# Background
Veterinary teaching hospitals X-ray horses standing, under light sedation, so the source has to travel round the animal. A public purchasing office will tender for a floor-standing six-axis robot arm that carries the X-ray head. The same arm will also be sold to industry, which makes 1,500 a year in all. It is a middle-priced product; the tender weighs spares and service beside the price.

# Goals
- Carry 150 kg at a reach of 3.20 m, from the first axis to the wrist centre. The load's centre may lie 300 mm from the middle of the tool face in any direction.
- At 2.2 m from the first axis, bring the wrist centre to any height from 0.5 to 2.5 m above the floor.
- Turn ±150° about the upright axis, and at least 80°/s on every axis.
- Return to a taught point within 0.5 mm, measured 300 mm beyond the tool face.
- Let staff free each axis by hand when the drives are off, in case an animal is trapped.
- Work two shifts a day for ten years.

# Constraints
- 400 V supply, 2.8 kW on average. The buyer's cabinet holds the drives and gives 24 V.
- At most 1,850 kg, with the X-ray head and all that stands on the floor.
- Floor space of 1.3 x 1.1 m, plugs excluded, on concrete that is uneven by up to 5 mm.
- Tool face to ISO 9409-1-160 with M12 threads. The X-ray head weighs about 60 kg, has four M10 threads on a rectangle of 188 x 228 mm, and sits 22° off the tool face.
- The room is hosed down: IP65 for motors, gears and electronics.
- Safety to ISO 10218-1.
- Bearings and screws in catalogue sizes.
- The maker has machining, sheet metal, welding, moulding, electronics and painting shops, and suppliers for castings, forgings, extrusions, springs and rubber. It can hob and harden gears, but not grind teeth.

---

**1. What the arm has to hold**

With the lower arm leaning 85° and the forearm level, the load's centre is 3.37 m from the shoulder axis: 150 x 9.81 x 3.37 = 5.0 kN m. The arm's own weight adds about 8.2, so the shoulder sees 13.2 kN m. At the wrist, 150 kg on a lever of 200 + 300 mm asks 736 N m.

For the floor I take the shoulder drive's peak of 17.5 kN m, the balancer's 6.8 and the shoulder's 320 mm offset. That is about 30 kN m of overturning.

**2. Link lengths**

The shoulder stands 320 mm forward and 780 mm up. The lower arm is 1,280 mm long. The forearm is 1,592.5 mm long and lies 200 mm above the elbow axis. At 85° of lean the reach is 320 + 1,275 + 1,605 = 3,200 mm.

The low point at 2.2 m needs axis 2 at 43° and axis 3 at 15°; the high point needs 15° and -24°. All lie well inside the ranges, -65 to 85° for axis 2 and -180 to 70° for axis 3.

**3. Balancing the shoulder with springs**

- *A larger drive alone* would have to hold 13.2 kN m. That is 1.9 times the torque of the chosen one and, in the same motor, 3.6 times the heat in the winding. It works against the 2.8 kW.
- *A counterweight* giving 6.8 kN m needs about 700 kg at 1 m. The mass limit rules it out.
- *Springs* win. Three nested coils must give 67 N/mm together and pull on a crank of 220 mm. At this steel's shear modulus of 78,500 MPa that takes 5.25, 6.7 and 8.15 working turns. With 5% more turns they would give 64, take 0.2 kN m less near 52° of lean and leave axis 2 nothing in hand, so the first set's rate is to be measured.

The springs are 690 mm long free, 448 mm with the arm upright and 212 mm at 85°, so they pull 16 to 32 kN. At 85° they take 6.8 kN m. With the forearm level, the worst remainder is 6.8 kN m, near 52° of lean. The wire is 54SiCr6 of 1,750 MPa, peened and preset, and sees up to 940 MPa of shear.

**4. A lower arm on one side**

A fork at the shoulder would need a second bearing seat in line with the first. Instead the lower arm hangs on the right of reducer 2, and motor 2 lies on the axis at the left. The forearm returns to the robot's mid-plane, so its weight passes only about 65 mm from the middle of reducer 2.

Eighteen M16 screws on a 124 mm radius join arm and reducer. At 17.5 kN m each carries 17.5 / (18 x 0.124) = 7.8 kN by friction.

**5. Six drives**

Axes 1 to 3 share one motor of 35 N m stall torque, which keeps spares simple. Their cycloidal reducers are bought. I count 20% loss in these and 6% in spur gears.

| Axis | Ratio | Needed, N m | Rated, N m | Speed |
|---|---|---|---|---|
| 1 | 211 | 5,200 in a fast move (estimate) | 4,900; peak 12,000 | 100°/s |
| 2 | 250 | 6,800 | 7,000 | 90°/s |
| 3 | 200 | 5,100 | 5,300 | 90°/s |
| 4 | 84 | 736 from the load | 1,180 | 170°/s |
| 5 | 84 | 736 from the load | 1,180 | 120°/s |
| 6 | 121 | 441 | 580 | 190°/s |

Reducers 1 and 3 set their axes' ratings, not the motors. The fastest main motor turns at 15 x 250 = 3,750 rpm, under its limit of 4,000.

**6. Spur gears in the forearm and wrist**

Axis 4 needs a hollow shaft for the cables. A hollow precision reducer would have less play but costs more. Three spur stages of 18/92, 23/97 and 20/78 teeth leave the middle open, and axis 5 uses the same gears but for the output wheel's hub.

The teeth are hobbed and case-hardened 16MnCr5, unground. The meshes therefore need 0.10, 0.10 and 0.12 mm of play, or 4.7 arcmin at the joint. This is the price of the choice, and it costs us the 0.5 mm. A supplier must grind the teeth for closer meshes, at a higher price that is still to be set against the hollow reducer's. With both axes' errors square to each other, each joint may have 0.5 / (1.41 x 500) rad = 2.4 arcmin, less the other axes' share and the effect of up to 0.034 mm of clearance in the gear shafts' bearings. The slow shaft gives up to 0.034 x (1 + 30/97) / 117 rad = 1.3 arcmin, and the fast one 0.034 x (1 + 23/69) / (97 x 3.9) rad = 0.4. With both in full, that leaves the meshes 0.7 arcmin at most. Ground teeth save the 0.04 mm for hardening and the 0.02 for runout, but the meshes would still have 2.2 arcmin. How far the remaining play can shrink has to be worked out, and then tested.

**7. Iron for the structure**

The links are ductile iron, cast hollow. Aluminium of the same shape would bend about 2.4 times as far, and the mass limit allows iron. Welded boxes would need many jigged seams round the bearing seats, on every one of 1,500 robots.

The lower arm has 13 mm walls. The forearm's extender is a tube of 174 mm with 8 mm walls; the load alone puts 2.0 kN m / 166 cm³ = 12 MPa in it.

**8. Standing on uneven concrete**

A 40 mm plate of S355, 980 mm square, is levelled on four M20 screws, grouted and held by sixteen M20 studs. At 30 kN m the most loaded stud sees about 8 kN. Shims picked by thickness bring the feet within 0.2 mm of one plane.

**9. Cables through the joints**

One harness rises through axis 1 inside an acetal tube, climbs in the lower arm, loops over the elbow and runs through the arm shaft. It twists 170° over 0.94 m at axis 1 and 300° over 1.8 m at axis 4. On average that is 181 and 165° per metre. If only the stretches along the two axes twist, it is 333 and 217, for cable rated at 360.

At axis 5 the cables of motor 6 wind in a coil of 1.7 turns. The X-ray head's own hose runs outside.

**10. Stopping and freeing the arm**

Every motor has a spring-applied brake. Six guarded buttons on the frame each release one brake from the cabinet's 24 V while held. The cabinet cannot see which button is held, so it must short all six motors' windings once the drives are off and the arm stands, to let it sink slowly. A battery must back up the 24 V. A pin ends axis 1, and rubber dampers end axes 2, 3 and 5.

**Making**

- Links, cradle, balancer housing, guide, eye and piston: ductile iron, sand cast, then milled or turned.
- Gear covers, cable cover and tool adapter: A356, sand cast and milled.
- Gears: turned, hobbed, hardened, and so far ground on seats and seal lands only.
- Pins, rod, trunnion and turning disc: 42CrMo4, turned.
- Covers and brackets: laser-cut sheet, bent where needed.
- Dampers and grommets: moulded NBR. Gaskets: die-cut NBR.
- Bought: motors, reducers, bearings, seals, sockets, clamps, battery and X-ray source.

**Assembly and service**

1. Join frame, reducer 1, base and protection tube upside down.
2. Level, grout and anchor the plate, then bolt the foot down.
3. Fit reducer 2, the lower arm and motors 1 and 2.
4. Load the springs in a press, hang the balancer in its cradle, and press in the eye shaft.
5. Build elbow and arm shaft on the bench, hang them on the lower arm, and add the extender.
6. Draw in the harness and close the extender's clamp through the open tube.
7. Bolt on the wrist, built beforehand. Connect the motors and boards, and close the covers.
8. Fill with oil, calibrate at the reamed marks, and fit the head.

Each gearbox has its own filler and drain. Motors come off with four screws (motor 5 after the cable cover), once the arm is propped and the gearbox drained, as each takes its brake with it and opens the oil room.

**Check against the brief**

| Target | Verdict |
|---|---|
| 150 kg at 3.20 m | Reach met: 3,200 mm. Holding the load is to be tested: with the forearm level, axis 2 has 3% in hand and axis 3 has 4%, but with it dipped by 10° both have only about 2%, and the arm's masses are partly estimated |
| 0.5 to 2.5 m high at 2.2 m | Met |
| ±150° | Met without the head's hose: ±170°. With the hose on, the controller narrows this axis, so ±150° is to be tested |
| 80°/s | Met by the ratios: 90°/s at the slowest; to be tested under load |
| Repeats within 0.5 mm | Missed where the load reverses in the gears: 4.7 arcmin in the meshes and up to 1.7 in the bearings, x 500 mm, make 0.9 mm on axis 5, and as much on axis 4 with the wrist bent square |
| Freeing by hand | Missed until the buyer agrees that the cabinet shorts the windings and backs up the 24 V. The buttons release the brakes while the cabinet gives 24 V, but with open windings a freed arm can drop, and in a power cut the brakes stay shut. The push that each axis then needs against its shorted motor, and how fast it sinks, are to be tested. The arm can sink, so it must be supported |
| Two shifts, ten years | To be tested; constant full strokes would shorten the springs' life. How many strokes ten years bring, and how many the springs, gears and bearings bear, has to be worked out before release |
| 400 V, 2.8 kW | Voltage met; average power to be tested |
| 1,850 kg | Met: 1,637 kg, partly estimated |
| 1.3 x 1.1 m | Met: 1,147 x 980 mm |
| Floor uneven by 5 mm | Met by levelling and grout: the 40 mm screws can reach 5 mm below the plate with 35 mm still in it |
| Tool face and head | Met: eleven M12 threads and a dowel hole on a 160 mm circle; the adapter's four clearance holes for M10 lie on 188 x 228 mm, 22° off the tool face |
| IP65 | Missed at the backs of the sockets and at the board pocket, the rest to be tested; base and arm shaft are not sealed rooms, so cables there rely on their jackets. These end at the sockets, so the backs of both need sealed hoods, whose entries have to be worked out: for seven cables and an earth wire at the power socket, and for one cable at the other. The pocket's grommet takes twelve cables in one bore and two in the other, with gaps between them, and needs a bore for each; how the harness spreads out there has to be worked out |
| ISO 10218-1 | To be assessed |
| Catalogue bearings and screws | Met: bearings in ISO sizes, from NJ205 to 32930, and cap screws in catalogue lengths, from M3 x 8 to M24 x 100 |
| Middle price | Not costed; whether shops and suppliers can make 1,500 a year has to be worked out with it |

The long walls of extender and arm shaft are hard to feed in casting, so their first castings are X-rayed.

Not yet in the model below: ground teeth and closer meshes, shorted windings, backed-up 24 V, socket hoods and the pocket grommet's separate bores. There is no release without them.

design.py (build123d, millimetres) builds the pieces and their assembly, and ends with product, the parts list, where each made piece names the folder of its shop programs. Its other words: bodies: what moves as one, the first standing still; joins: how the copies of a body hold; joints: a tree, each at 0 in the pose drawn; loops: pins that close a linkage; couples: gears, screws, belts and cables; springs: their two ends; cables: drawn only; order: each copy with the way it comes from, and how far; show: about six seconds of the product at work; stands: false if it is held, hung or bolted down; mounted: what a wall, door or bench holds; yearly: how many are made in a year; spec: the ratings, loads, sizes and flows of such a product; drives: what moves each axis; tools: tool points with their payload; harnesses: wires and cables with their ends, holds and runs, cut to length. Part 1 of 5:

FILE: design.py
"""Six-axis floor robot, 150 kg at 3.20 m, on its floor plate, with an X-ray head.

Each link is drawn in its own frame with the robot at its calibration marks: X forward, Y to the motor side, Z up."""
import math
from collections import defaultdict
from functools import cache
from typing import NamedTuple

from build123d import *


X, Y, Z = Vector(1, 0, 0), Vector(0, 1, 0), Vector(0, 0, 1)
CUT = Mode.SUBTRACT

# ---------------------------------------------------------------- axes
SHOULDER_X, SHOULDER_Z = 320, 780
LOWER_ARM = 1280
ELBOW_RISE = 200
FOREARM = 1592.5
FLANGE_X = 200
BASE_HEADING = -90
POSE = (-87, -19, -6, 0, 47, 0)
RANGES = ((-170, 170), (-65, 85), (-180, 70), (-300, 300), (-130, 130), (-360, 360))
SPEEDS = (100, 90, 90, 170, 120, 190)

# ---------------------------------------------------------------- fits and threads
LEAD_IN = 0.8
SLIP = 0.04  # off the shaft, on pilots and sliding seats; bores over 100 are gauged, and brought to size by the cutter's offset
PRESS = 0.07  # on the shaft, under pressed wheels, and on bushes and caps
HOUSED = 0.03  # off the bore, N7, round a bearing's outer ring
SHIM_STOCK, SHIM_T = 2, 1  # a laminated shim as bought, and as peeled to the measured gap plus the preload of its pair of bearings
GASKET_T, GASKET_GAP = 1.5, 1.2  # as cut, and as squeezed
GROOVE_DEPTH, GROOVE_WIDTH = 2.4, 4  # for O-rings of 3
DOWEL_D, DOWEL_LENGTH = 8, 20  # ISO 2338
DOWEL_SLOT = 10  # length of the slot, H7 across, for a dowel that only keeps its joint from turning
DRIVE_PIN_D, DRIVE_PIN_LENGTH = 8, 24  # ISO 8752
MARK_D, MARK_DEPTH = 6, 9  # H7, for the calibration gauge
SEAL_LEAD = 24  # degrees, of the cone that opens a seal's lip, ISO 6194
PITCH = {3: 0.5, 4: 0.7, 5: 0.8, 6: 1, 8: 1.25, 10: 1.5, 12: 1.75, 16: 2, 20: 2.5, 24: 3, 36: 2}
CLEARANCE = {3: 3.4, 4: 4.5, 5: 5.5, 6: 6.6, 8: 9, 10: 11, 12: 13.5, 16: 17.5, 20: 22, 24: 30}
HEAD = {3: 5.5, 4: 7, 5: 8.5, 6: 10, 8: 13, 10: 16, 12: 18, 16: 24, 24: 36}  # ISO 4762
KEY = {3: 2.5, 4: 3, 5: 4, 6: 5, 8: 6, 10: 8, 12: 10, 16: 14, 24: 19}
SPACER = {6: (6.4, 10, 12)}  # bore, sleeve and ISO 7089 washer of a screw that holds a soft piece
WASHER_T = 1.6
G_HALF, G_QUARTER = 20.95, 13.15  # ISO 228 pipe threads
PITCH |= {G_HALF: 1.814, G_QUARTER: 1.337}

# ---------------------------------------------------------------- floor plate and base
PLATE_SIDE, PLATE_T, PLATE_CORNER = 980, 40, 95
ANCHOR_LINE, ANCHOR_STEPS = 450, (-345, -115, 115, 345)
# The plate is levelled on four screws and grouted before its anchors are drawn tight. The four seats are milled in one set-up;
# each foot's shim is then picked by thickness, so that the feet stand within 0.2 of one plane
FOOT_SEAT_D, FOOT_SHIM_T, LEVELLING_CIRCLE = 176, 2, 560
FOOT_CIRCLE, FOOT_SPREAD, FOOT_TOP, FOOT_WIDTH, FOOT_PAD = 400, 7.5, 57, 200, 15
FEET = (45, 135, 225, 315)
SLEEVE_D, SLEEVE_SEAT = 45, 12
BASE_R, BASE_HALF_WIDTH, BASE_REAR = 377, 360, -627
NECK_R, NECK_TOP, BASE_SEAT, BASE_CEILING = 228, 250, 206, 168
NECK_BORE = 441  # machined, round the heads of reducer 1's screws
TUNNEL_END, TUNNEL_HALF, TUNNEL_TOP = -420, 200, 190
SHEET, BEND_R = 3, 3
BOX_POSTS = [(BASE_REAR + 17, side * (TUNNEL_HALF - 14)) for side in (1, -1)]  # they tie cover and bottom plate to the connector box
STANDOFF_D = 4.2
TUBE_BORE, TUBE_D, TUBE_TOP = 118, 130, 402
TUBE_FOOT, TUBE_GROOVE = 138, 44  # its foot seals in the bore of reducer 1
DRAIN_ANGLE, DRAIN_R, DRAIN_D, DRAIN_SLOPE, DRAIN_LENGTH = -7.5, 155, 10, 5, 139  # from reducer 1 down to the base's plug

# ---------------------------------------------------------------- frame
FRAME_FOOT, DECK, RING_R = 290, 395, 242
DRUM_R, DRUM_FACE, DRUM_FLOOR, DRUM_RIM = 214, -80, 42, 90
WEB = (22, 42)
SKIRT_ROOT_R, DECK_CORE_R = 48, 206  # the fillet behind the skirt's foot, and the reach of the core under it
MOTOR_1_ANGLE, MOTOR_1_RADIUS, MOTOR_1_SEAT = 128, 180, 410
STOP_X, STOP_TOP, STOP_LENGTH, STOP_SHANK = 272, 353, 132, (38, 40)
STOP_TURN = 30  # the stop pin's screw is turned forward, clear of the skirt
POCKET_FACE = 255
POCKET_STEP = DRUM_RIM + 15  # the pocket's floor where it passes the drum
POCKET = [(108, 386, 14), (234, 386, 14), (326, 430, 14), (332, 500, 14), (292, 662, 14), (132, 662, 14), (108, 520, 14)]
POCKET_MOUTH = [(128, 408, 12), (230, 408, 12), (308, 444, 12), (314, 500, 12), (274, 643, 12), (144, 642, 12), (128, 560, 12)]
INLET, INLET_HALF = (200, 472.5), (50, 47.5)  # the harness enters the pocket here
INLET_WAYS = {"pocket in": (22, 11), "pocket out": (-16, 21)}  # height over its middle and bore, for the boards' supplies and their cables to the motors
CRADLE_SEAT, CRADLE_X, CRADLE_HALF, CRADLE_FOOT = 420, (-365, -225), 180, 45  # the seat takes 7.9 kN m from the balancer

# ---------------------------------------------------------------- balancer
PIVOT_X, BALANCER_Y, PIVOT_Z = -375, -185, 655
CRANK, CRANK_DROP = 220, 10  # the eye lies on the line from the pivots to axis 2 when the lower arm stands upright
CAN_R, CAN_WALL, CAN_REAR, CAN_FRONT, CAN_NOSE, CAN_BOSS = 156, 12, -130, 356, 396, 178
CHEEK_IN, CHEEK_OUT = 181, 221
PIN_D = 40
PIVOT_BORE, PIN_FIT = 36, PIN_D + 0.01  # k5 in the bearings of eye and pivots
ROD_D, ROD_LENGTH, EYE_NECK, EYE_R, EYE_WIDTH = 60, 494, 96, 52, 44
EYE_NECK_R, EYE_FLARE = 26, 66  # the neck flares into the ring from that far behind its middle
ROD_THREAD, ROD_THREAD_LENGTH, ROD_STUBS = 36, 38, (51, 42)
ROD_FIT, BUSH_BORE = ROD_D - 0.06, ROD_D + 0.09  # chrome adds 0.03 to the rod and pressing takes 0.06 from a bush, which leaves 0.06 of play
GUIDE_LENGTH, BUSH_LENGTH = 160, 50
EYE_SHOULDER, EYE_SPACER = 68, (50, 15.4)
PISTON_T, SPRING_STEP = 22, 8  # each spring is centred at both ends on a step of its own
SPRINGS = {"Outer spring": (280, 23, 5.25), "Middle spring": (224, 19, 6.7), "Inner spring": (178, 15, 8.15)}  # outside diameter, wire, working coils
SPRING_FREE = 690
SPRING_WIRE = "54SiCr6 to EN 10089, hardened and tempered, 1750 MPa"  # the springs are shot-peened and preset

# ---------------------------------------------------------------- lower arm
ARM_SIDE = [(0, 0, 182), (-55, 215, 300), (0, LOWER_ARM, 168), (-382, 335, -300)]
ARM_LEAN = 1.5
ARM_LAYERS = [(-160, 54), (-203, 5), (-240, 2), (-300, 8), (-368, 88)]  # y at axis 2, and how far inside the outline
ARM_WALL = 13
HUB_2_FACE, HUB_2_FLOOR, HUB_2_MOUTH = -135, -170, 152
HUB_3_FACE, HUB_3_FLOOR, HUB_3_MOUTH = -258, -290, 140
HUB_3_LAND = 128  # the floor stays flat so far from axis 3, under the heads of the carrier's screws
EAR_GAP, EAR_T = 54, 26
EAR_FLOOR = 10  # of the bore in the inner ear; the eye's shaft is pressed in and screwed down on it
EYE_SHAFT_LENGTH = EAR_GAP + 2 * EAR_T - EAR_FLOOR
EYE_WELL, EYE_PULLER = (14, 26), (16, 18)  # diameter and depth, in that shaft, of the well for the screw's head and of the thread for the puller
EAR_PAD_D, EAR_PAD_RISE = 58, 2  # the milled pad inside each ear, on which the eye's spacer bears
OVALS = [(35, 574), (20, 813)]
DAMPER_LUG, DAMPER_WELL = (34, 40, 31), (21, 23)  # the iron lug under each rubber cap; diameter and floor of the well for its screw

# ---------------------------------------------------------------- elbow housing and forearm
BARREL_R, BARREL_FRONT = 122, 222
ELBOW_FACE, ELBOW_DRUM_R, MOTOR_3_SEAT = -215, 180, -104
ELBOW_LUG, ELBOW_NECK_Z = (-143, -181), -130  # the stop lug's two faces, and the neck's underside
ELBOW_FLOOR = -131  # of the reducer's room
MOTOR_4_SEAT, CASE_JOINT, CASE_REAR, MOTOR_4_TURN = -167, -240, -330, 10
LEVEL_BOSS = 15  # height of the oil plug's boss inside the rear cover
FRONT_BEARING_X, REAR_BEARING_X, SHAFT_TAIL = 162, -152, -185
SHAFT_BORES, ROLL_PILOT, ROLL_NECK, TILT_HUB = (76, 132), 86, 80, 100
TILT_JOURNAL, TRUNNION_D = 110.02, 80.02  # m5
TRUNNION_LENGTH, TRUNNION_BORE, COIL_CLAMP_R, COIL_PLATE_R, COIL_PLATE_T = 45, 48, 66, 90, 6
FRONT_LAND, TILT_LAND = 180, 105  # hardened and plunge-ground under the lip seals
WEAR_RING_BORE, WEAR_RING_X = 168, (FRONT_BEARING_X + 38.5, BARREL_FRONT + 3)  # carries the front land on the iron arm shaft
SHAFT_END, WRIST_START = 660, 1060
TUBE_R, FLANGE_R, FLANGE_T, FLANGE_PILOT = 87, 113, 28, 150
HATCH_X, HATCH_Y = 409, 98
SHAFT_PAD_END = 266  # of the pad for the arm shaft's calibration mark
EXTENDER_WALL = 8

# ---------------------------------------------------------------- wrist
FORK_GAP, GEAR_JOINT, GEAR_CROWN, CABLE_JOINT, CABLE_CROWN = 102, -150, -203, 145, 188
WRIST_R, CHEEK_R, CHEEK_REAR = 147, 112, 1225
TILT_SIDE, TILT_FACE, MOTOR_6_SEAT, HUB_SEAT = 88, 135, 80, 4
THROAT_X, WRIST_WALL = 1412, 10
COVER_BOSS = 22  # height of the bosses inside the cable cover
TILT_R, TILT_STOP_X, TILT_STOP_Y, TILT_STOP_WIDTH = 96, 120, -44, 56  # where the tilt housing meets its dampers
LINER_LIP, LINER_GRIP, LINER_BORE, LINER_OFFSET = 3, (30, 44), 13, 12  # of the grommet in the trunnion
TILT_PAD = 57  # keeps the threads for the wheel blind
DISC_D, DISC_T, DISC_CIRCLE, DISC_RECESS = 200, 18, 160, 100  # ISO 9409-1-160-11-M12
TOOL_BEND, TOOL_NECK, TOOL_OFFSET = 22, 124, 18

# Spur trains of axes 4 and 5, which share their gears: module, pinion, wheel
STAGES = ((1.5, 18, 92), (2, 23, 97), (3, 20, 78))
# The shafts' seats are bored on fixed centres. The meshes have 0.1, 0.1 and 0.12 of play, which takes up 0.04 from hardening and 0.02 from runout.
# That is 4.7 arcmin at the joint, more than flanks ground after hardening would need
BACKLASH = {1.5: 0.05, 2: 0.05, 3: 0.06}  # off each tooth, by module
SPANS = [m * (a + b) / 2 for m, a, b in STAGES]
# Heights in a train above its motor's seat
TRAIN_SUMP, TRAIN_FLOOR, TRAIN_ROOF = 14, 20, 77  # the cast floor, and the machined bosses of housing and cover
FAST_WHEEL, SLOW_WHEEL, OUTPUT_WHEEL = (38, 53), (55, 75), (22, 52)
JOURNAL = (25, 52, 15)  # NJ205
END_FLOAT = 0.4  # of a pinion shaft between housing and cover
RELIEF_D, RELIEF_DEPTH = 44, 1  # in the floor of each seat, so that only the outer ring bears on it
WHEEL_KEY, KEY_ANGLES, KEYWAY_DEPTHS = (8, 7, 18), (0, 120, 240), (4, 3.3)  # DIN 6885 A; in shaft and hub

BEARINGS = {  # name: kind, bore, outside, width
    "Gear bearing": ("cylindrical roller bearing NJ205 C3", *JOURNAL), "Pivot bearing": ("ball bearing 6208-2RS", 40, 80, 18), "Eye bearing": ("spherical roller bearing 22208 W33 C3", 40, 80, 23),
    "Front bearing": ("tapered roller bearing 32930", 150, 210, 38), "Rear bearing": ("tapered roller bearing 32928", 140, 190, 32),
    "Tilt bearing": ("ball bearing 61922", 110, 150, 20), "Trunnion bearing": ("ball bearing 61916-2RS", 80, 110, 16),
    "Centre bearing": ("ball bearing 61830", 150, 190, 20),
}
SEATS = {name: outside - HOUSED for name, (_, _, outside, _) in BEARINGS.items()}
SHIMS = {"Roll shim": (140.2, 156), "Tilt shim": (80.2, 94)}
LIP_SEALS = {"Tube seal": (TUBE_D, 150, 10), "Front seal": (FRONT_LAND, 210, 15), "Rear seal": (ROLL_NECK, 100, 12), "Tilt seal": (TILT_LAND, 130, 10),
             "Eye seal": (EYE_SPACER[0], 80, 8), "Small eye seal": (EYE_SPACER[0], EYE_SHOULDER, 8)}


class Motor(NamedTuple):
    """A servo motor. Its seat is z = 0, the shaft points to -Z, the cables leave to +X."""
    side: float
    length: float
    circle: float
    screw: int
    pilot: float
    shaft: float
    shank: float  # of the pinion, in the shaft's bore
    gland: float
    kg: float
    rating: str
    across: tuple  # the stator's bore and outside, and the brake, as shares of the side
    end_turns: float  # how far the winding stands out of each end of the stack
    rim: float  # thickness of the rotor drum's rim and web
    resolver: float = 30


MOTORS = {
    "Main motor": Motor(172, 276, 200, 12, 114, 40, 28, 17, 25, "5.5 kW at 2400 rpm, 35 Nm stall, 90 Nm peak, 4000 rpm max,",
                        across=(0.64, 0.9, 0.82), end_turns=12, rim=10, resolver=45),
    "Roll motor": Motor(148, 262, 165, 8, 95, 32, 22, 14, 16, "3 kW at 2400 rpm, 15 Nm stall, 40 Nm peak,", across=(0.5, 0.84, 0.82), end_turns=10, rim=10),
    "Tilt motor": Motor(130, 246, 145, 8, 95, 32, 22, 14, 13, "2.6 kW at 2400 rpm, 15 Nm stall, 40 Nm peak,", across=(0.58, 0.86, 0.82), end_turns=8, rim=10),
    "Disc motor": Motor(100, 190, 115, 6, 80, 22, 16, 13, 4.8, "1.8 kW at 4000 rpm, 6 Nm stall, 16 Nm peak,", across=(0.58, 0.85, 0.82), end_turns=6, rim=8),
}
MOTOR_STACK = ((0.01, 0.69), (0.7, 0.78), (0.78, 0.92), (0.93, 1))  # stator, rear bearing, brake and resolver, as shares of their room
MOTOR_FLANGE, MOTOR_NOSE, MOTOR_BOX, LID_T = 16, 14, 42, 4
LID_TOP = GASKET_GAP + LID_T  # of a lid on its gasket
SHANK_LENGTH, SHANK_PRESS = 36, 0.04  # a pinion's shank bottoms in its motor's shaft
SHANK_FIT = MOTORS["Roll motor"].shank + SHANK_PRESS
GLAND_FLANGE, GLAND_WINDOW, GLAND_LENGTH = (-18, 18, -27, 27, 5), (-13, 13, -15, 15, 6), 12  # the window passes the motor's two plugs


class Reducer(NamedTuple):
    """A cycloidal reducer. The case's seat is z = 0, the carrier's face is z = out."""
    d: float
    body: float
    flange: float
    out: float
    back: float
    carrier: float
    hollow: float
    sun: float
    ratio: float
    kg: float
    rating: str


REDUCERS = {
    1: Reducer(456, 380, 35, 90, 45, 330, TUBE_FOOT, 164, 35.6, 88, "hollow cycloidal reducer 4900 Nm"),
    2: Reducer(396, 350, 30, 60, 90, 300, 0, 40, 250, 85, "cycloidal reducer 7000 Nm"),
    3: Reducer(356, 310, 28, 47, 82, 272, 0, 40, 200, 60, "cycloidal reducer 5300 Nm"),
    6: Reducer(190, 158, 18, 35, 35, 132, 0, 24, 121, 9, "cycloidal reducer 600 Nm"),
}
CENTRE_GEAR_D, CENTRE_GEAR_Z, CENTRE_BEARING_Z = 308, (340, 362), DECK - 32


# ================================================================ sketches and features
def polar(r, angle, about=(0, 0)):
    return about[0] + r * math.cos(math.radians(angle)), about[1] + r * math.sin(math.radians(angle))


def outline(corners):
    """A sketch through corners (u, v) or (u, v, radius)."""
    points, ends, edges = [Vector(*c[:2]) for c in corners], [], []
    for k, (p, corner) in enumerate(zip(points, corners)):
        if len(corner) == 2:
            ends.append((p, None, p))
            continue
        a, b = (points[k - 1] - p).normalized(), (points[(k + 1) % len(points)] - p).normalized()
        half, r = math.acos(a.dot(b)) / 2, corner[2]
        ends.append((p + a * r / math.tan(half), p + (a + b).normalized() * (r / math.sin(half) - r), p + b * r / math.tan(half)))
    for (start, middle, end), after in zip(ends, ends[1:] + ends[:1]):
        if middle is not None:
            edges.append(Edge.make_three_point_arc(start, middle, end))
        edges.append(Edge.make_line(end, after[0]))
    return Face(Wire(edges))


def oblong(u0, u1, v0, v1, *radius):
    return outline([(u0, v0, *radius), (u1, v0, *radius), (u1, v1, *radius), (u0, v1, *radius)])


def octagon(half, diagonal):
    """A square of that half width, its corners cut off at that distance from the middle."""
    flat = diagonal * math.sqrt(2) - half
    return outline([(su * u, sv * v) for su, sv in ((1, 1), (-1, 1), (-1, -1), (1, -1)) for u, v in ((half, flat), (flat, half))[::su * sv]])


def disc(u, v, r):
    return Pos(u, v) * Face(Wire.make_circle(r))


def belt(circles, inset=0):
    """A sketch drawn taut, anticlockwise, round circles (u, v, radius); a negative radius is a hollow."""
    rounds = [(Vector(u, v), r - inset) for u, v, r in circles]
    pairs = list(zip(rounds, rounds[1:] + rounds[:1]))
    normals = [math.degrees(math.atan2((b - a).Y, (b - a).X) - math.acos((ra - rb) / (b - a).length)) for (a, ra), (b, rb) in pairs]
    edges = []
    for k, ((a, ra), (b, rb)) in enumerate(pairs):
        sweep = (normals[k] - normals[k - 1]) % 360 - 360 * (ra < 0)
        arc = [a + Vector(*polar(ra, normals[k - 1] + sweep * share)) for share in (0, 0.5, 1)]
        edges += [Edge.make_three_point_arc(*arc), Edge.make_line(arc[2], b + Vector(*polar(rb, normals[k])))]
    return Face(Wire(edges))


def key_outline(width, length):
    return belt([(side * (length - width) / 2, 0, width / 2) for side in (1, -1)])


def level(axis, height):
    """The sketch plane across an axis: (u, v) is (y, z), (x, z) or (x, y)."""
    return Plane.YZ.offset(height) if axis == X else Plane.XZ.offset(-height) if axis == Y else Plane.XY.offset(height)


def spot(x, y, z, way=Z):
    """A place whose own Z points along way; its own X is X, or Y where way lies along X."""
    way = way.normalized()
    across = Y if abs(way.X) > 0.99 else X
    return Location(Plane((x, y, z), x_dir=across - way * across.dot(way), z_dir=way))


def ring(centre, r, angles):
    return [centre * Pos(*polar(r, a)) for a in angles]


def evenly(count, first=0):
    return [first + 360 * k / count for k in range(count)]


def prism(sketch, axis, start, end, mode=Mode.ADD, edge=0, places=(Location(),)):
    """Extrudes a sketch along an axis; edge rounds the rim at the end."""
    solid = Solid.extrude(level(axis, start) * sketch, axis * (end - start))
    if edge:
        solid = solid.fillet(edge, solid.faces().sort_by(Axis((0, 0, 0), axis * (end - start)))[-1].edges())
    add([place * solid for place in places], mode=mode)


def spin(profile, places=(Location(),), mode=Mode.ADD):
    """Revolves corners (r, z) or (r, z, radius) about the Z of each place."""
    solid = Solid.revolve(Plane.XZ * outline(profile), 360, Axis.Z)
    add([place * solid for place in places], mode=mode)


def band(bore, d, z0, z1):
    """The profile of a plain ring."""
    return [(bore / 2, z0), (d / 2, z0), (d / 2, z1), (bore / 2, z1)]


def blend(part, radius):
    """Fillets the seam that the last feature left."""
    fillet(part.edges(Select.NEW), radius)


ALONG_X = [spot(0, 0, 0, X)]


class Cut(NamedTuple):
    """A machined feature. Z of each place points out of the metal.

    face: all that lies in the place's plane.  bore: a seat with its lead-in.  drill, ream: plain holes.
    tap: a thread of that depth in a deeper core hole.  spot: a flat for a head, cleared to depth above the place.
    fork: the two pads that face each other across a gap of that depth under the place.  keyway, slot: round-ended, with the length along X.
    """
    kind: str
    places: list
    d: float = 0
    depth: float = 0
    length: float = 0

    @property
    def core(self):
        """Diameter and depth of a thread's core hole."""
        return round(self.d - PITCH[self.d] + 0.01, 1), self.depth + 2 * PITCH[self.d]

    @property
    def profile(self):
        r = self.d / 2
        if self.kind == "spot":
            return band(0, self.d, 0, self.depth)
        if self.kind == "bore":
            return [(0, 0), (r + LEAD_IN, 0), (r, -LEAD_IN), (r, -self.depth), (0, -self.depth)]
        if self.kind == "tap":
            d, deep = self.core
            return [(0, 0), (r, 0), (r, -self.depth), (d / 2, -self.depth), (d / 2, -deep), (0, -deep)]
        return band(0, self.d, -self.depth, 0)


def machine(cuts):
    for cut in cuts:
        if cut.kind in ("keyway", "slot"):
            prism(key_outline(cut.d, cut.length), Z, -cut.depth, 1, CUT, places=cut.places)
        elif cut.kind not in ("face", "fork"):
            spin(cut.profile, cut.places, CUT)


class Bolts(NamedTuple):
    """A set of screws: places under their heads, thread, length, and the thickness that they clamp."""
    places: list
    size: int
    length: float
    grip: float
    sleeved: bool = False  # they hold a soft piece, and clamp through a washer and a steel sleeve
    kind: str = "Screw"

    @property
    def piece(self):
        return f"{self.kind} M{self.size}x{self.length}"

    def seen_from(self, frame):
        return self._replace(places=[frame.inverse() * p for p in self.places])

    def on(self, frame):
        return self._replace(places=[frame * p for p in self.places])

    def clear(self):
        return Cut("drill", self.places, SPACER[self.size][1] + 0.2 if self.sleeved else CLEARANCE[self.size], self.grip + 1)

    def sunk(self, height):
        return Cut("spot", self.places, HEAD[self.size] + 2, height)

    def tapped(self, depth=0):
        mouths = [p * Pos(0, 0, -self.grip) for p in self.places]
        return Cut("tap", mouths, self.size, depth or math.ceil(self.length - self.grip + 2 * PITCH[self.size]))


def gear_sketch(module, teeth):
    """Involute teeth of 20 degrees, the first one on +X."""
    pitch_r, alpha = module * teeth / 2, math.radians(20)
    base_r, root_r, tip_r = pitch_r * math.cos(alpha), pitch_r - 1.25 * module, pitch_r + module

    def half_tooth(r):
        a = math.acos(min(base_r / r, 1))
        return math.degrees((math.pi * module / 2 - BACKLASH[module]) / (2 * pitch_r) + math.tan(alpha) - alpha - math.tan(a) + a)

    foot_r = max(base_r, root_r)
    radii, edges = (foot_r, foot_r + 0.4 * (tip_r - foot_r), tip_r), []
    for a in evenly(teeth):
        rise, fall = ([polar(r, a + side * half_tooth(r)) for r in (root_r, *radii)] for side in (-1, 1))
        if foot_r > root_r:
            edges += [Edge.make_line(*rise[:2]), Edge.make_line(*fall[:2])]
        edges += [Edge.make_three_point_arc(*rise[1:]), Edge.make_line(rise[3], fall[3]), Edge.make_three_point_arc(*fall[1:])]
        edges.append(Edge.make_line(fall[0], polar(root_r, a + 360 / teeth - half_tooth(root_r))))
    return Face(Wire(edges))


# ================================================================ where the units sit in their links
MOTOR_1 = polar(MOTOR_1_RADIUS, MOTOR_1_ANGLE)
SLOW_4 = polar(SPANS[2], -8)  # (y, z) of the shafts of axis 4
FAST_4 = polar(SPANS[1], 38, SLOW_4)
MOTOR_4 = polar(SPANS[0], -95, FAST_4)
SLOW_5 = FOREARM - SPANS[2]  # x of the shafts of axis 5
FAST_5 = SLOW_5 - SPANS[1]
MOTOR_5 = FAST_5 - SPANS[0]
TRAINS = {  # motor, fast shaft, slow shaft and output wheel, in the plane of the motor's seat
    4: [spot(MOTOR_4_SEAT, *at, -X) for at in (MOTOR_4, FAST_4, SLOW_4, (0, 0))],
    5: [spot(x, -FORK_GAP, 0, -Y) for x in (MOTOR_5, FAST_5, SLOW_5, FOREARM)],
}
MOTOR_OF = {1: "Main motor", 2: "Main motor", 3: "Main motor", 4: "Roll motor", 5: "Tilt motor", 6: "Disc motor"}
MOTOR_AT = {
    1: spot(*MOTOR_1, MOTOR_1_SEAT) * Rot(Z=MOTOR_1_ANGLE - 90),
    2: spot(SHOULDER_X, DRUM_RIM, SHOULDER_Z, Y) * Rot(Z=180),
    3: spot(0, MOTOR_3_SEAT, -ELBOW_RISE, Y),
    4: spot(MOTOR_4_SEAT, *MOTOR_4, X) * Rot(Z=MOTOR_4_TURN - 90),
    5: spot(MOTOR_5, -FORK_GAP, 0, Y),
    6: spot(MOTOR_6_SEAT, 0, 0, -X) * Rot(Z=90),
}
REDUCER_AT = {
    1: spot(0, 0, FRAME_FOOT, -Z),
    2: spot(SHOULDER_X, DRUM_FACE, SHOULDER_Z, -Y),
    3: spot(0, ELBOW_FACE, -ELBOW_RISE, -Y),
    6: spot(TILT_FACE, 0, 0, X),
}
CARRIER_AT = {1: REDUCER_AT[1], 2: spot(0, DRUM_FACE, 0, -Y), 3: spot(0, ELBOW_FACE, LOWER_ARM, -Y), 6: spot(0, 0, TILT_FACE - FLANGE_X)}
CASE_SIDE = [(0, 0, 144), (*SLOW_4, 124), (*MOTOR_4, 98), (*FAST_4, 94)]
GEAR_SIDE = [(MOTOR_5, 0, 103), (FOREARM, 0, WRIST_R)]
CABLE_SIDE = [(CHEEK_REAR, 0, CHEEK_R - 2), (FOREARM, 0, CHEEK_R)]
HATCH = [(-88, -20, 8), (-52, -45, 12), (52, -45, 12), (88, -20, 8), (88, 20, 8), (52, 45, 12), (-52, 45, 12), (-88, 20, 8)]
HATCH_WINDOW = (-64, 64, -33, 33, 28)
HATCHES = [spot(HATCH_X, side * HATCH_Y, 0, Y * side) for side in (1, -1)]
TOOL_FACE = Pos(0, 0, TOOL_NECK) * Rot(X=-TOOL_BEND) * Pos(0, TOOL_OFFSET)


# ================================================================ screwed joints
# Screws are of class 12.9, the foot's of 8.8. Screws, studs and the balancer's rod go in with threadlocker, oil plugs with thread sealant.
# Machined joints that hold oil in or water out take flange sealant, which is not drawn
def along(sketch, count, first=0.0, out=0):
    """Evenly spaced points (u, v) on a sketch's rim or that far outside it, from the end of the rim that lies furthest to +u."""
    rim = sketch.outer_wire()
    start = max(range(1000), key=lambda k: rim.position_at(k / 1000).X) / 1000
    shares = [(start + (k + first) / count) % 1 for k in range(count)]
    return [tuple(round(v) for v in rim @ share + (rim % share).cross(Z) * out)[:2] for share in shares]


def motor_bolts(kind):
    m = MOTORS[kind]
    return Bolts(ring(Pos(0, 0, MOTOR_FLANGE), m.circle / 2, FEET), m.screw, {12: 30, 8: 25, 6: 25}[m.screw], MOTOR_FLANGE)


def lid_bolts(kind):
    m = MOTORS[kind]
    return Bolts(ring(Pos(0, 0, m.length + LID_TOP), m.circle / 2 - m.screw - 7, FEET), 5, 12, LID_TOP)


def motor_seat(axis, wall):
    """Face, pilot bore and blind threads for a motor."""
    at, kind = MOTOR_AT[axis], MOTOR_OF[axis]
    return [Cut("face", [at]), Cut("bore", [at], MOTORS[kind].pilot, wall + 1), motor_bolts(kind).on(at).tapped()]


def in_threes(*angles):
    return [group + a for group in evenly(3, 90) for a in angles]


ANCHORS = [Rot(Z=a) * Pos(ANCHOR_LINE, step) for a in evenly(4) for step in ANCHOR_STEPS]
SLEEVES = ring(Location(), FOOT_CIRCLE, FEET[::2])
LEVELLERS = ring(Location(), LEVELLING_CIRCLE, FEET)
FOOT_BOLTS = Bolts(ring(Pos(0, 0, FOOT_TOP + 4), FOOT_CIRCLE, [a + s * FOOT_SPREAD for a in FEET for s in (-1, 1)]), 24, 100, FOOT_TOP + 4)
BOX_BOLTS = Bolts([spot(TUNNEL_END + 16, s * (TUNNEL_HALF + SHEET), z, Y * s) for s in (1, -1) for z in (90, 160)], 6, 12, SHEET)
BASE_COVER_BOLTS = Bolts([spot(x, y, TUNNEL_TOP + GASKET_GAP + SHEET) for x in (-400, -335) for y in (-150, 150)], 6, 16, GASKET_GAP + SHEET)
BOTTOM_BOLTS = Bolts([spot(*at, FOOT_PAD - SHEET, -Z) for s in (1, -1) for at in (*(polar(BASE_R - 13, s * a) for a in (18, 70, 110)), (TUNNEL_END + 16, s * (TUNNEL_HALF - 11)))],
                     6, 12, SHEET)
POST_TOP_BOLTS = BASE_COVER_BOLTS._replace(places=[spot(*at, TUNNEL_TOP + GASKET_GAP + SHEET) for at in BOX_POSTS])
POST_FOOT_BOLTS = BOTTOM_BOLTS._replace(places=[spot(*at, FOOT_PAD - SHEET, -Z) for at in BOX_POSTS])
POST_THREADS = Cut("tap", [spot(0, 0, FOOT_PAD, -Z), spot(0, 0, TUNNEL_TOP)], 6, 15)
EARTH_BOLT = Bolts([spot(TUNNEL_END, TUNNEL_HALF - 13, 50, -X)], 6, 10, 0)
TUBE_BOLTS = Bolts(ring(spot(0, 0, BASE_CEILING - 8 - WASHER_T, -Z), 80, FEET), 6, 20, 8 + WASHER_T, True)
DECK_BOLTS = Bolts(ring(Pos(0, 0, DECK - 1), 208, range(180, 301, 15)), 12, 130, DECK - 1 - FRAME_FOOT)
DECK_THREADS = DECK_BOLTS._replace(places=ring(Pos(0, 0, DECK - 1), 208, evenly(24))).seen_from(REDUCER_AT[1])  # between the holes of reducer 1's case
CASE_BOLTS = {  # in each reducer's own frame
    1: Bolts(ring(Pos(0, 0, REDUCERS[1].flange), 208, evenly(24, 7.5)), 12, 60, REDUCERS[1].flange),
    2: Bolts(ring(Pos(0, 0, REDUCERS[2].flange), 187, evenly(30)), 12, 50, REDUCERS[2].flange),
    3: Bolts(ring(Pos(0, 0, REDUCERS[3].flange), 167, evenly(24)), 12, 50, REDUCERS[3].flange),
    6: Bolts(ring(Pos(0, 0, REDUCERS[6].flange), 87, evenly(16)), 8, 30, REDUCERS[6].flange),
}
CARRIER_BOLTS = {  # in the frame of the link that holds the carrier
    1: Bolts(ring(spot(0, 0, BASE_CEILING, -Z), 138, in_threes(-30, -15, 0, 15, 30)), 16, 55, 32),
    2: Bolts(ring(spot(0, HUB_2_FLOOR + 1, 0, -Y), 124, in_threes(-36, -22, -8, 8, 22, 36)), 16, 55, 29),
    3: Bolts([at for r, angles in ((110, (-32, -16, 0, 16, 32)), (80, (-21, 0, 21))) for at in ring(spot(0, HUB_3_FLOOR + 1, LOWER_ARM, -Y), r, in_threes(*angles))], 16, 50, 27),
    6: Bolts(ring(Pos(0, 0, -19), 40, in_threes(-32, 0, 32)), 10, 25, 11),
}
POCKET_BOLTS = Bolts([spot(x, POCKET_FACE + LID_TOP, z, Y) for x, z in ((119, 397), (231, 396), (317, 437), (284, 651), (141, 651), (118, 520))], 6, 16, LID_TOP)
CRADLE_BOLTS = Bolts([spot(x, BALANCER_Y + y, CRADLE_SEAT + CRADLE_FOOT - 3) for x in (CRADLE_X[0] + 24, CRADLE_X[1] - 24) for y in (-135, -100, 100, 135)], 16, 65, CRADLE_FOOT - 3)
CAN_BOLTS = Bolts(ring(spot(CAN_REAR - 15, 0, 0, -X), 163, evenly(8, 22.5)), 12, 35, 15)
CAP_BOLTS = Bolts(ring(spot(CAN_REAR - 20, 0, 0, -X), 76, FEET), 6, 16, 5)
GUIDE_BOLTS = Bolts(ring(spot(CAN_NOSE + 12, 0, 0, X), 78, FEET), 8, 25, 12)
PIVOTS = [spot(PIVOT_X, BALANCER_Y + s * CHEEK_OUT, PIVOT_Z, Y * s) for s in (1, -1)]
CRANK_TURN = Rot(Y=-CRANK_DROP)
EAR_FACE = CRANK_TURN * spot(-CRANK, BALANCER_Y - EAR_GAP / 2 - EAR_T, 0, -Y)
EYE_BOLT = Bolts([EAR_FACE * Pos(0, 0, -EYE_WELL[1])], 8, 80, EYE_SHAFT_LENGTH - EYE_WELL[1])
DAMPER_SEATS = [spot(x, y, z, Y) * Rot(Z=turn) for x, y, z, turn in (
    (131, -140, 205, 33), (-15, -140, 243, -4), (60, -185, LOWER_ARM - 209, 164), (-60, -185, LOWER_ARM - 209, 196))]
DAMPER_BOLTS = Bolts([seat * Pos(0, 0, DAMPER_WELL[1] + 5 + WASHER_T) for seat in DAMPER_SEATS], 6, 16, 5 + WASHER_T, True)
BUMPER_SEAT = spot(213, -256, 698, Vector(12, 0, 1))
BUMPER_BOLT = Bolts([BUMPER_SEAT * Pos(0, 0, 5 + WASHER_T)], 6, 16, 5 + WASHER_T, True)
TILT_STOP, TILT_DAMPER_T = RANGES[4][1] + 1, 20
TILT_DAMPER_SEATS = [Pos(FOREARM, 0, 0) * Rot(Y=s * TILT_STOP) * spot(TILT_STOP_X, TILT_STOP_Y, -s * (TILT_R + TILT_DAMPER_T), Z * s) for s in (1, -1)]
TILT_DAMPER_BOLTS = Bolts([seat * Pos(0, 0, 3 + WASHER_T) for seat in TILT_DAMPER_SEATS], 6, 12, 3 + WASHER_T, True, "Button screw")
REAR_COVER_BOLTS = Bolts([spot(CASE_JOINT - 24, *at, -X) for at in along(belt(CASE_SIDE, 10), 14)], 8, 40, 24)
DOWELS = {  # they clock each carrier and flange, locate the cradle, and hold the gear covers' seats in line
    **{axis: [CARRIER_AT[axis] * Rot(Z=30) * Pos(r, 0, REDUCERS[axis].out)] for axis, r in ((1, 145), (2, 124), (3, 110), (6, 55))},
    "cradle": [spot(sum(CRADLE_X) / 2, BALANCER_Y + y, CRADLE_SEAT) for y in (20 - CRADLE_HALF, CRADLE_HALF - 20)],
    "extender": [spot(SHAFT_END, 100, 0, X)], "wrist": [spot(WRIST_START, 100, 0, X)],
    4: [spot(CASE_JOINT, *at, -X) for at in along(belt(CASE_SIDE, 10), 14, 0.5)[5::7]],
    5: [spot(x, GEAR_JOINT, z, -Y) for x, z in along(belt(GEAR_SIDE, 12), 24, 0.5)[1::12]],
}
DRIVE_PINS = {  # beside the screws of the output wheels; those of axis 5 bear 4,400 N m without friction
    4: ring(spot(SHAFT_TAIL, 0, 0, -X), 55, evenly(3, 15)), 5: ring(spot(0, HUB_SEAT - TILT_SIDE, 0, -Y), 42, evenly(5, 18)),
}
# Calibration marks: a reamed hole on each side of every joint. The gauge's pins enter both only with the axis at 0
MARK_1, MARK_3, MARK_5, MARK_6 = Rot(Z=30), Rot(Y=-37.5), (128, 17), 56
MARKS = {
    "base": [MARK_1 * spot(NECK_R + 6, 0, 220, X)],
    "frame": [MARK_1 * spot(RING_R + 4, 0, FRAME_FOOT + 16, X), spot(SHOULDER_X + DRUM_R + 4, DRUM_FACE + 16, SHOULDER_Z, X)],
    "lower arm": [spot(176, HUB_2_FACE - 13, 0, X), Pos(0, 0, LOWER_ARM) * MARK_3 * spot(168, HUB_3_FACE - 18, 0, X)],
    "elbow": [Pos(0, 0, -ELBOW_RISE) * MARK_3 * spot(ELBOW_DRUM_R + 1, ELBOW_FACE + 14, 0, X), spot(BARREL_FRONT - 22, 30, -138, -Z)],
    "arm shaft": [spot(BARREL_FRONT + 29, 30, -134, -Z)],
    "wrist": [spot(FOREARM + MARK_5[0], FORK_GAP + MARK_DEPTH - 1, MARK_5[1], Y)],
    "tilt": [spot(MARK_5[0], TILT_R, MARK_5[1], Y), Rot(X=MARK_6) * spot(TILT_FACE - 9, TILT_R, 0, Y)],
    "disc": [Rot(Z=MARK_6) * spot(DISC_D / 2, 0, -DISC_T / 2, X)],
}
FLANGE_ANGLES = [middle + a for middle in (90, 270) for a in (-50, -30, -10, 10, 30, 50)]
SHAFT_BOLTS, WRIST_BOLTS = (Bolts(ring(spot(x - FLANGE_T, 0, 0, -X), 100, FLANGE_ANGLES), 12, 45, FLANGE_T) for x in (SHAFT_END, WRIST_START))
HATCH_BOLTS = Bolts([Pos(u, 0, LID_TOP) for u in (-76, 76)], 6, 12, LID_TOP)
HOSE_BORE, HOSE_GLAND, HOSE_INLET = 40, 30, (-30, -146)
HOSE_BOLTS = Bolts([Pos(u, 0, 4) for u in (-38, 38)], 4, 8, 4)
GEAR_COVER_BOLTS = Bolts([spot(x, GEAR_JOINT - 17, z, -Y) for x, z in along(belt(GEAR_SIDE, 12), 24)], 8, 30, 17)
CABLE_COVER_BOLTS = Bolts([spot(x, CABLE_JOINT + 7, z, Y) for x, z in along(belt(CABLE_SIDE, 10.5), 8, 0.5)], 6, 16, 7)
WHEEL_BOLTS = Bolts(ring(spot(0, HUB_SEAT - TILT_SIDE - 45, 0, -Y), 36, evenly(10)), 12, 60, 45)
ROLL_BOLTS = Bolts(ring(spot(SHAFT_TAIL - 20, 0, 0, -X), 55, evenly(12)), 10, 40, 20)
TRUNNION_AT = spot(0, TILT_SIDE - HUB_SEAT, 0, Y)
COIL_PLATE_AT = TRUNNION_AT * Pos(0, 0, TRUNNION_LENGTH)
TRUNNION_BOLTS = Bolts(ring(COIL_PLATE_AT * Pos(0, 0, COIL_PLATE_T), 32, evenly(6, 30)), 6, 60, TRUNNION_LENGTH + COIL_PLATE_T)
TOOL_ANGLES = evenly(12, 90)  # the first is the dowel's
TOOL_BOLTS = Bolts(ring(Pos(0, 0, 18), DISC_CIRCLE / 2, [TOOL_ANGLES[k] for k in (1, 3, 4, 8, 9, 11)]), 12, 35, 18)
OIL_PLUGS = {  # seats, by casting
    "base": [Rot(Z=DRAIN_ANGLE) * spot(308, 0, 172, X)],
    # filler and drain of axis 2; drain of axis 1's gear case, and its filler, whose lip keeps the oil 5 over the teeth and in the upper centre bearing
    "frame": [*ring(spot(SHOULDER_X, DRUM_FLOOR + 12, SHOULDER_Z, Y), 146, (-90, 75)), spot(30, 266, 325, Y),
              Rot(Z=MOTOR_1_ANGLE) * spot(MOTOR_1_RADIUS + 92, 0, CENTRE_GEAR_Z[1] + 15, X)],
    # drain and filler of axis 3, filler and drain of axis 4
    "elbow": [spot(0, MOTOR_3_SEAT + 6, -ELBOW_RISE - 130, Y), Pos(0, 0, -ELBOW_RISE) * Rot(Y=-160) * spot(ELBOW_DRUM_R, -146, 0, X),
              spot(60, 0, BARREL_R + 6), spot(-202, 73, -149, -Z)],
    "rear cover": [spot(CASE_REAR, 225, -8, -X)],  # oil level of axis 4
    "wrist": [spot(1385, GEAR_CROWN + 8, 42, -Y), spot(1545, GEAR_CROWN + 14, -102, -Y)],
    "tilt": [spot(106, 0, s * 98, Z * s) for s in (-1, 1)],
}
SPARE_WAY = spot(303, 185, 630, X)  # into the board pocket
NIPPLE_AT = Rot(Y=-125) * spot(EYE_R + 2, 0, 0, X)  # over the groove in the eye bearing's outer ring
DRAIN_PORT = Pos(*polar(DRAIN_R, DRAIN_ANGLE), FRAME_FOOT - REDUCERS[1].out)
DRAIN_WAY = OIL_PLUGS["base"][0] * Rot(X=DRAIN_SLOPE) * Pos(0, 0, -20)
HEAD_BOLTS = Bolts([spot(u, v, -14, -Z) for u in (-94, 94) for v in (-114, 114)], 10, 30, 14)  # on the adapter's far face
SOCKET_AT = {"Power socket": spot(BASE_REAR, 50, 85, -X), "Signal socket": spot(BASE_REAR, -80, 85, -X)}

SOCKET_BOLTS = {name: Bolts([Pos(su * u, sv * v, 5) for su in (-1, 1) for sv in (-1, 1)], 4, 16, 5) for name, (u, v) in zip(SOCKET_AT, ((51.5, 16), (15, 15)))}
COVER_BACK, COVER_FACE = POCKET_FACE + GASKET_GAP, POCKET_FACE + LID_TOP
GUARD_AT, GUARD, BUTTON_PITCH, BUTTON_HOLE = spot(165, COVER_FACE, 495, Y), (-21, 21, -70, 70, 16), 18, 14
COLLAR_T = 10
GUARD_BOLTS = Bolts([Pos(0, v, LID_TOP + COLLAR_T) for v in (-62, 62)], 4, 20, LID_TOP + COLLAR_T)
OPTION_AT, OPTION_BOLTS = spot(258, COVER_FACE, 462, Y), Bolts([Pos(0, v, LID_T) for v in (-19, 19)], 4, 8, LID_T)
GLAND_BOLTS = Bolts([Pos(0, v, 4) for v in (-21.5, 21.5)], 4, 10, 4)
BOARD_T, BOARD_GAP = 1.6, 6
BOARDS = {"Brake board": (60, 150), "Measuring board": (90, 130)}
BOARD_AT = {"Brake board": spot(165, COVER_BACK - BOARD_GAP - BOARD_T, 495, Y), "Measuring board": spot(244, COVER_BACK - BOARD_GAP, 508, -Y)}
BOARD_HOLES = {name: [(su * (w / 2 - 5), sv * (h / 2 - 5)) for su in (-1, 1) for sv in (-1, 0, 1)] for name, (w, h) in BOARDS.items()}
STANDOFFS = [spot(p.X, COVER_FACE, p.Z, -Y) for name in BOARDS for p in ((BOARD_AT[name] * Pos(*at)).position for at in BOARD_HOLES[name])]
BATTERY_AT, BATTERY = spot(228, COVER_BACK, 612, -Y), (68, 36, 64)
BATTERY_BOLTS = Bolts([Pos(u, 0, -LID_T) * Rot(X=180) for u in (-24, 24)], 5, 12, LID_T)
BLANK_AT = spot(160, COVER_FACE, 612, Y)
STOP_AT = Pos(STOP_X, 0, STOP_TOP) * Rot(Z=STOP_TURN)
STOP_SCREW = Bolts([STOP_AT * spot(0, -44, 20, -Y)], 8, 35, 0)  # its tip stands in a hole of the pin
BRACKET_X, BRACKET_SEAT = 192, 130
BRACKET_WIDTH, BRACKET_RISE, BRACKET_Y = 30, 26, (-45, 48, 100)
BRACKET_BOLTS = Bolts([spot(BRACKET_X, y, BRACKET_SEAT + SHEET) for y in (-30, 30)], 8, 16, SHEET)
ARM_BOSSES = [spot(x, y, z, Y) for x, y, z in ((94, -160, 504), (94, -164, 652), (-44, -160, 504), (-44, -164, 652), (205, -157, 206))] + [spot(104, -396, 772, -Y)]
ARM_DENTS = [spot(147, -348, 1184, Vector(0.65, -0.76, 0.03)), spot(-126, -348, 1128, Vector(-0.64, -0.76, -0.08))]  # in the outer chamfers, under the elbow
# Threads for a user's brackets
FRAME_BOSSES = [spot(x, 250, z, Y) for x, z in ((34, 410), (88, 410), (86, 548))] + [spot(SHOULDER_X + 108, DRUM_FLOOR + 19, SHOULDER_Z + 100, Y)]
BARREL_PAD = Rot(X=-35) * spot(175, -BARREL_R - 5, 0, -Y)
COLLAR_THREADS, NECK_THREADS = (Cut("tap", [Rot(X=a) * spot(x, r, 0, Y) for a in (-22, 22, 158, 202)], 8, 12) for x, r in ((SHAFT_END + 18, FLANGE_R), (WRIST_START + 15, FLANGE_R - 2)))


def motor_flange(kind, margin=0):
    m = MOTORS[kind]
    return octagon(m.side / 2 + margin, m.circle / 2 + m.screw + 1 + margin)


class Clamp(NamedTuple):
    """A cable clamp: the casting or bracket that carries it, its seat (X along the cable), its bore and the height of that."""
    casting: str
    seat: Location
    bore: float
    height: float
    inside: bool = False  # screwed on through the wall, from outside

    @property
    def piece(self):
        return f"{'Inner' if self.inside else 'Stud'} clamp {self.bore}x{self.height}"

    @property
    def bolts(self):
        return Bolts([self.seat * Pos(u, 0, -8) * Rot(X=180) for u in (-11, 11)], 6, 20, 8)


CLAMPS = {
    "base": Clamp("base", spot(-385, 0, BASE_CEILING + 2, -Z), 31, 100),
    "riser": Clamp("frame", spot(POCKET[0][0], 34, 610, -X) * Rot(Z=90), 38, 100),
    "deck": Clamp("frame", spot(185, -135, DECK) * Rot(Z=-90), 27, 60),
    "arm low": Clamp("lower arm", spot(70, -360, 315, Y) * Rot(Z=90), 27, 60, True),
    "arm high": Clamp("lower arm", spot(20, -379, 1060, Y) * Rot(Z=90), 27, 60, True),
    "bracket": Clamp("cable bracket", spot(BRACKET_X, 80, BRACKET_SEAT + BRACKET_RISE + SHEET) * Rot(Z=90), 27, 22),
    "case": Clamp("elbow", spot(-205, 235, -133, -Z), 17, 30),
    "shaft": Clamp("arm shaft", spot(560, -70, 0, Y), 40, 70, True),  # a wide ring that only guides
    "extender": Clamp("extender", spot(985, 0, 70, -Z), 17, 70, True),
    "cheek": Clamp("wrist", spot(1412, FORK_GAP + 20, -56, Y), 12, 25),
    "coil plate": Clamp("coil plate", COIL_PLATE_AT * Rot(Z=-150) * Pos(COIL_CLAMP_R, 0, COIL_PLATE_T) * Rot(Z=64), 12, 30),
}


def dowel_holes(joint, frame=Location()):
    """In the piece that holds the dowels."""
    return Cut("ream", [frame.inverse() * at for at in DOWELS[joint]], DOWEL_D, DOWEL_LENGTH / 2 + 3)


def dowel_seats(joint):
    """In the piece that goes onto the dowels. Its pilot or the first dowel places it; the last dowel stands in a slot that points there."""
    *first, last = (at * Rot(X=180) for at in DOWELS[joint])
    for at in first:
        towards = (last.inverse() * at).position
        last *= Rot(Z=math.degrees(math.atan2(towards.Y, towards.X)))
    return [*(dowel_holes(joint)._replace(places=[at]) for at in first), Cut("slot", [last], DOWEL_D, DOWEL_LENGTH / 2 + 1, DOWEL_SLOT)]


def drive_pin_holes(axis, way=1, frame=Location()):
    return Cut("drill", [frame.inverse() * at * Rot(X=90 - 90 * way) for at in DRIVE_PINS[axis]], DRIVE_PIN_D, DRIVE_PIN_LENGTH / 2 + 1)


def mark_holes(casting):
    return Cut("ream", MARKS[casting], MARK_D, MARK_DEPTH)


def clamp_cuts(casting):
    clamps = [c for c in CLAMPS.values() if c.casting == casting]
    return [cut for c in clamps for cut in ((c.bolts.sunk(12), c.bolts.clear()) if c.inside else (Cut("tap", [c.seat], 8, 13),))]


# ================================================================ links
def plug_bosses(casting, *more):
    spin([(0, 0), (19, 0, 2), (21, -22), (0, -22)], [*OIL_PLUGS[casting], *more])


def mark_bosses(casting):
    spin([(0, 0), (8, 0, 1), (10, -10), (0, -10)], MARKS[casting])


def clamp_pads(*seats):
    """A pad inside the wall for a cable clamp, and outside an oval recess for its two screws."""
    prism(oblong(-31, 31, -20, 20, 10), Z, -12, 0, places=seats)
    prism(oblong(-25, 25, -14, 14, 13), Z, -40, -11, CUT, edge=2, places=seats)


def foot_pad():
    return oblong(FOOT_CIRCLE - 42, FOOT_CIRCLE + 36, -82, 82, 36)


def foot():
    """One foot of the base, lying along +X: a wedge with a pad under it."""
    with BuildPart() as part:
        prism(outline([(340, FOOT_PAD), (500, FOOT_PAD), (500, FOOT_TOP + 1), (432, FOOT_TOP + 1), (368, 118), (340, 124)]), Y, -FOOT_WIDTH / 2, FOOT_WIDTH / 2)
        prism(outline([(300, -FOOT_WIDTH / 2), (424, -FOOT_WIDTH / 2, 20), (496, -22, 15), (496, 22, 15), (424, FOOT_WIDTH / 2, 20), (300, FOOT_WIDTH / 2)]), Z, 0, 200, Mode.INTERSECT)
        prism(foot_pad(), Z, 0, FOOT_PAD)
    return part.part


@cache
def base_casting():
    with BuildPart() as room:  # open to the floor
        spin([(0, 0), (354, 0), (352, 96, 10), (304, 116, 10), (256, BASE_CEILING + 3, 15), (168, BASE_CEILING + 3), (165, BASE_CEILING), (0, BASE_CEILING)])
        prism(oblong(-500, 500, 20 - BASE_HALF_WIDTH, BASE_HALF_WIDTH - 20), Z, 0, NECK_TOP, Mode.INTERSECT)
        prism(oblong(330, 560, -FOOT_WIDTH / 2 - 4, FOOT_WIDTH / 2 + 4, 10), Z, 0, NECK_TOP, CUT, places=[Rot(Z=a) for a in FEET])
        prism(oblong(322, 440, -66, 66, 30), Z, NECK_TOP, 40, CUT, edge=20, places=[Rot(Z=DRAIN_ANGLE)])
    with BuildPart() as part:
        spin([(0, FOOT_PAD), (BASE_R, FOOT_PAD), (BASE_R - 3, 108, 12), (318, 132, 20), (268, 188, 8), (NECK_R + 2, 190, 6), (NECK_R, NECK_TOP, 2),
              (NECK_R - 11, NECK_TOP), (NECK_R - 12, BASE_SEAT - 3, 4), (184, BASE_SEAT - 3), (182, BASE_SEAT), (0, BASE_SEAT)])
        prism(oblong(-500, 500, -BASE_HALF_WIDTH, BASE_HALF_WIDTH), Z, 0, NECK_TOP, Mode.INTERSECT)
        rib = Solid.make_loft([(level(Z, z) * oblong(250, r, -w, w, 5)).outer_wire() for z, r, w in ((124, 306, 21), (184, 296, 16))])
        add([Rot(Z=a) * rib for a in evenly(24, 7.5) if abs(a - 180) > 45])
        add([Rot(Z=a) * foot() for a in FEET])
        prism(oblong(352, 560, -FOOT_WIDTH / 2 + 14, FOOT_WIDTH / 2 - 14, 22), Z, 160, FOOT_TOP + 1, CUT, places=[Rot(Z=a) for a in FEET])
        prism(oblong(340, 440, -48, 48, 14), Z, 160, 58, CUT, edge=8, places=[Rot(Z=DRAIN_ANGLE)])  # a can stands here, under the oil drain
        # cable tunnel, and the lug that the stop pin meets
        prism(oblong(TUNNEL_END, -200, -TUNNEL_HALF + 3, TUNNEL_HALF - 3, 6), Z, FOOT_PAD, TUNNEL_TOP - 3)
        prism(oblong(TUNNEL_END, -315, -TUNNEL_HALF + 20, TUNNEL_HALF - 20, 6), Z, TUNNEL_TOP - 10, TUNNEL_TOP)
        prism(oblong(TUNNEL_END + 4, TUNNEL_END + 28, FOOT_PAD, TUNNEL_TOP), Y, -TUNNEL_HALF, TUNNEL_HALF)
        prism(oblong(-STOP_X - 26, -STOP_X + 24, -24, 24, 8), Z, 170, NECK_TOP, edge=5)
        plug_bosses("base")
        mark_bosses("base")
        add(room.part, mode=CUT)
        prism(oblong(-TUNNEL_HALF + 22, TUNNEL_HALF - 22, -30, BASE_CEILING + 2, 15), X, TUNNEL_END, -190, CUT)
        spin(band(0, 20, -75, 0), [Pos(0, 0, -4) * DRAIN_WAY])  # rib under the oil drain
    return part.part
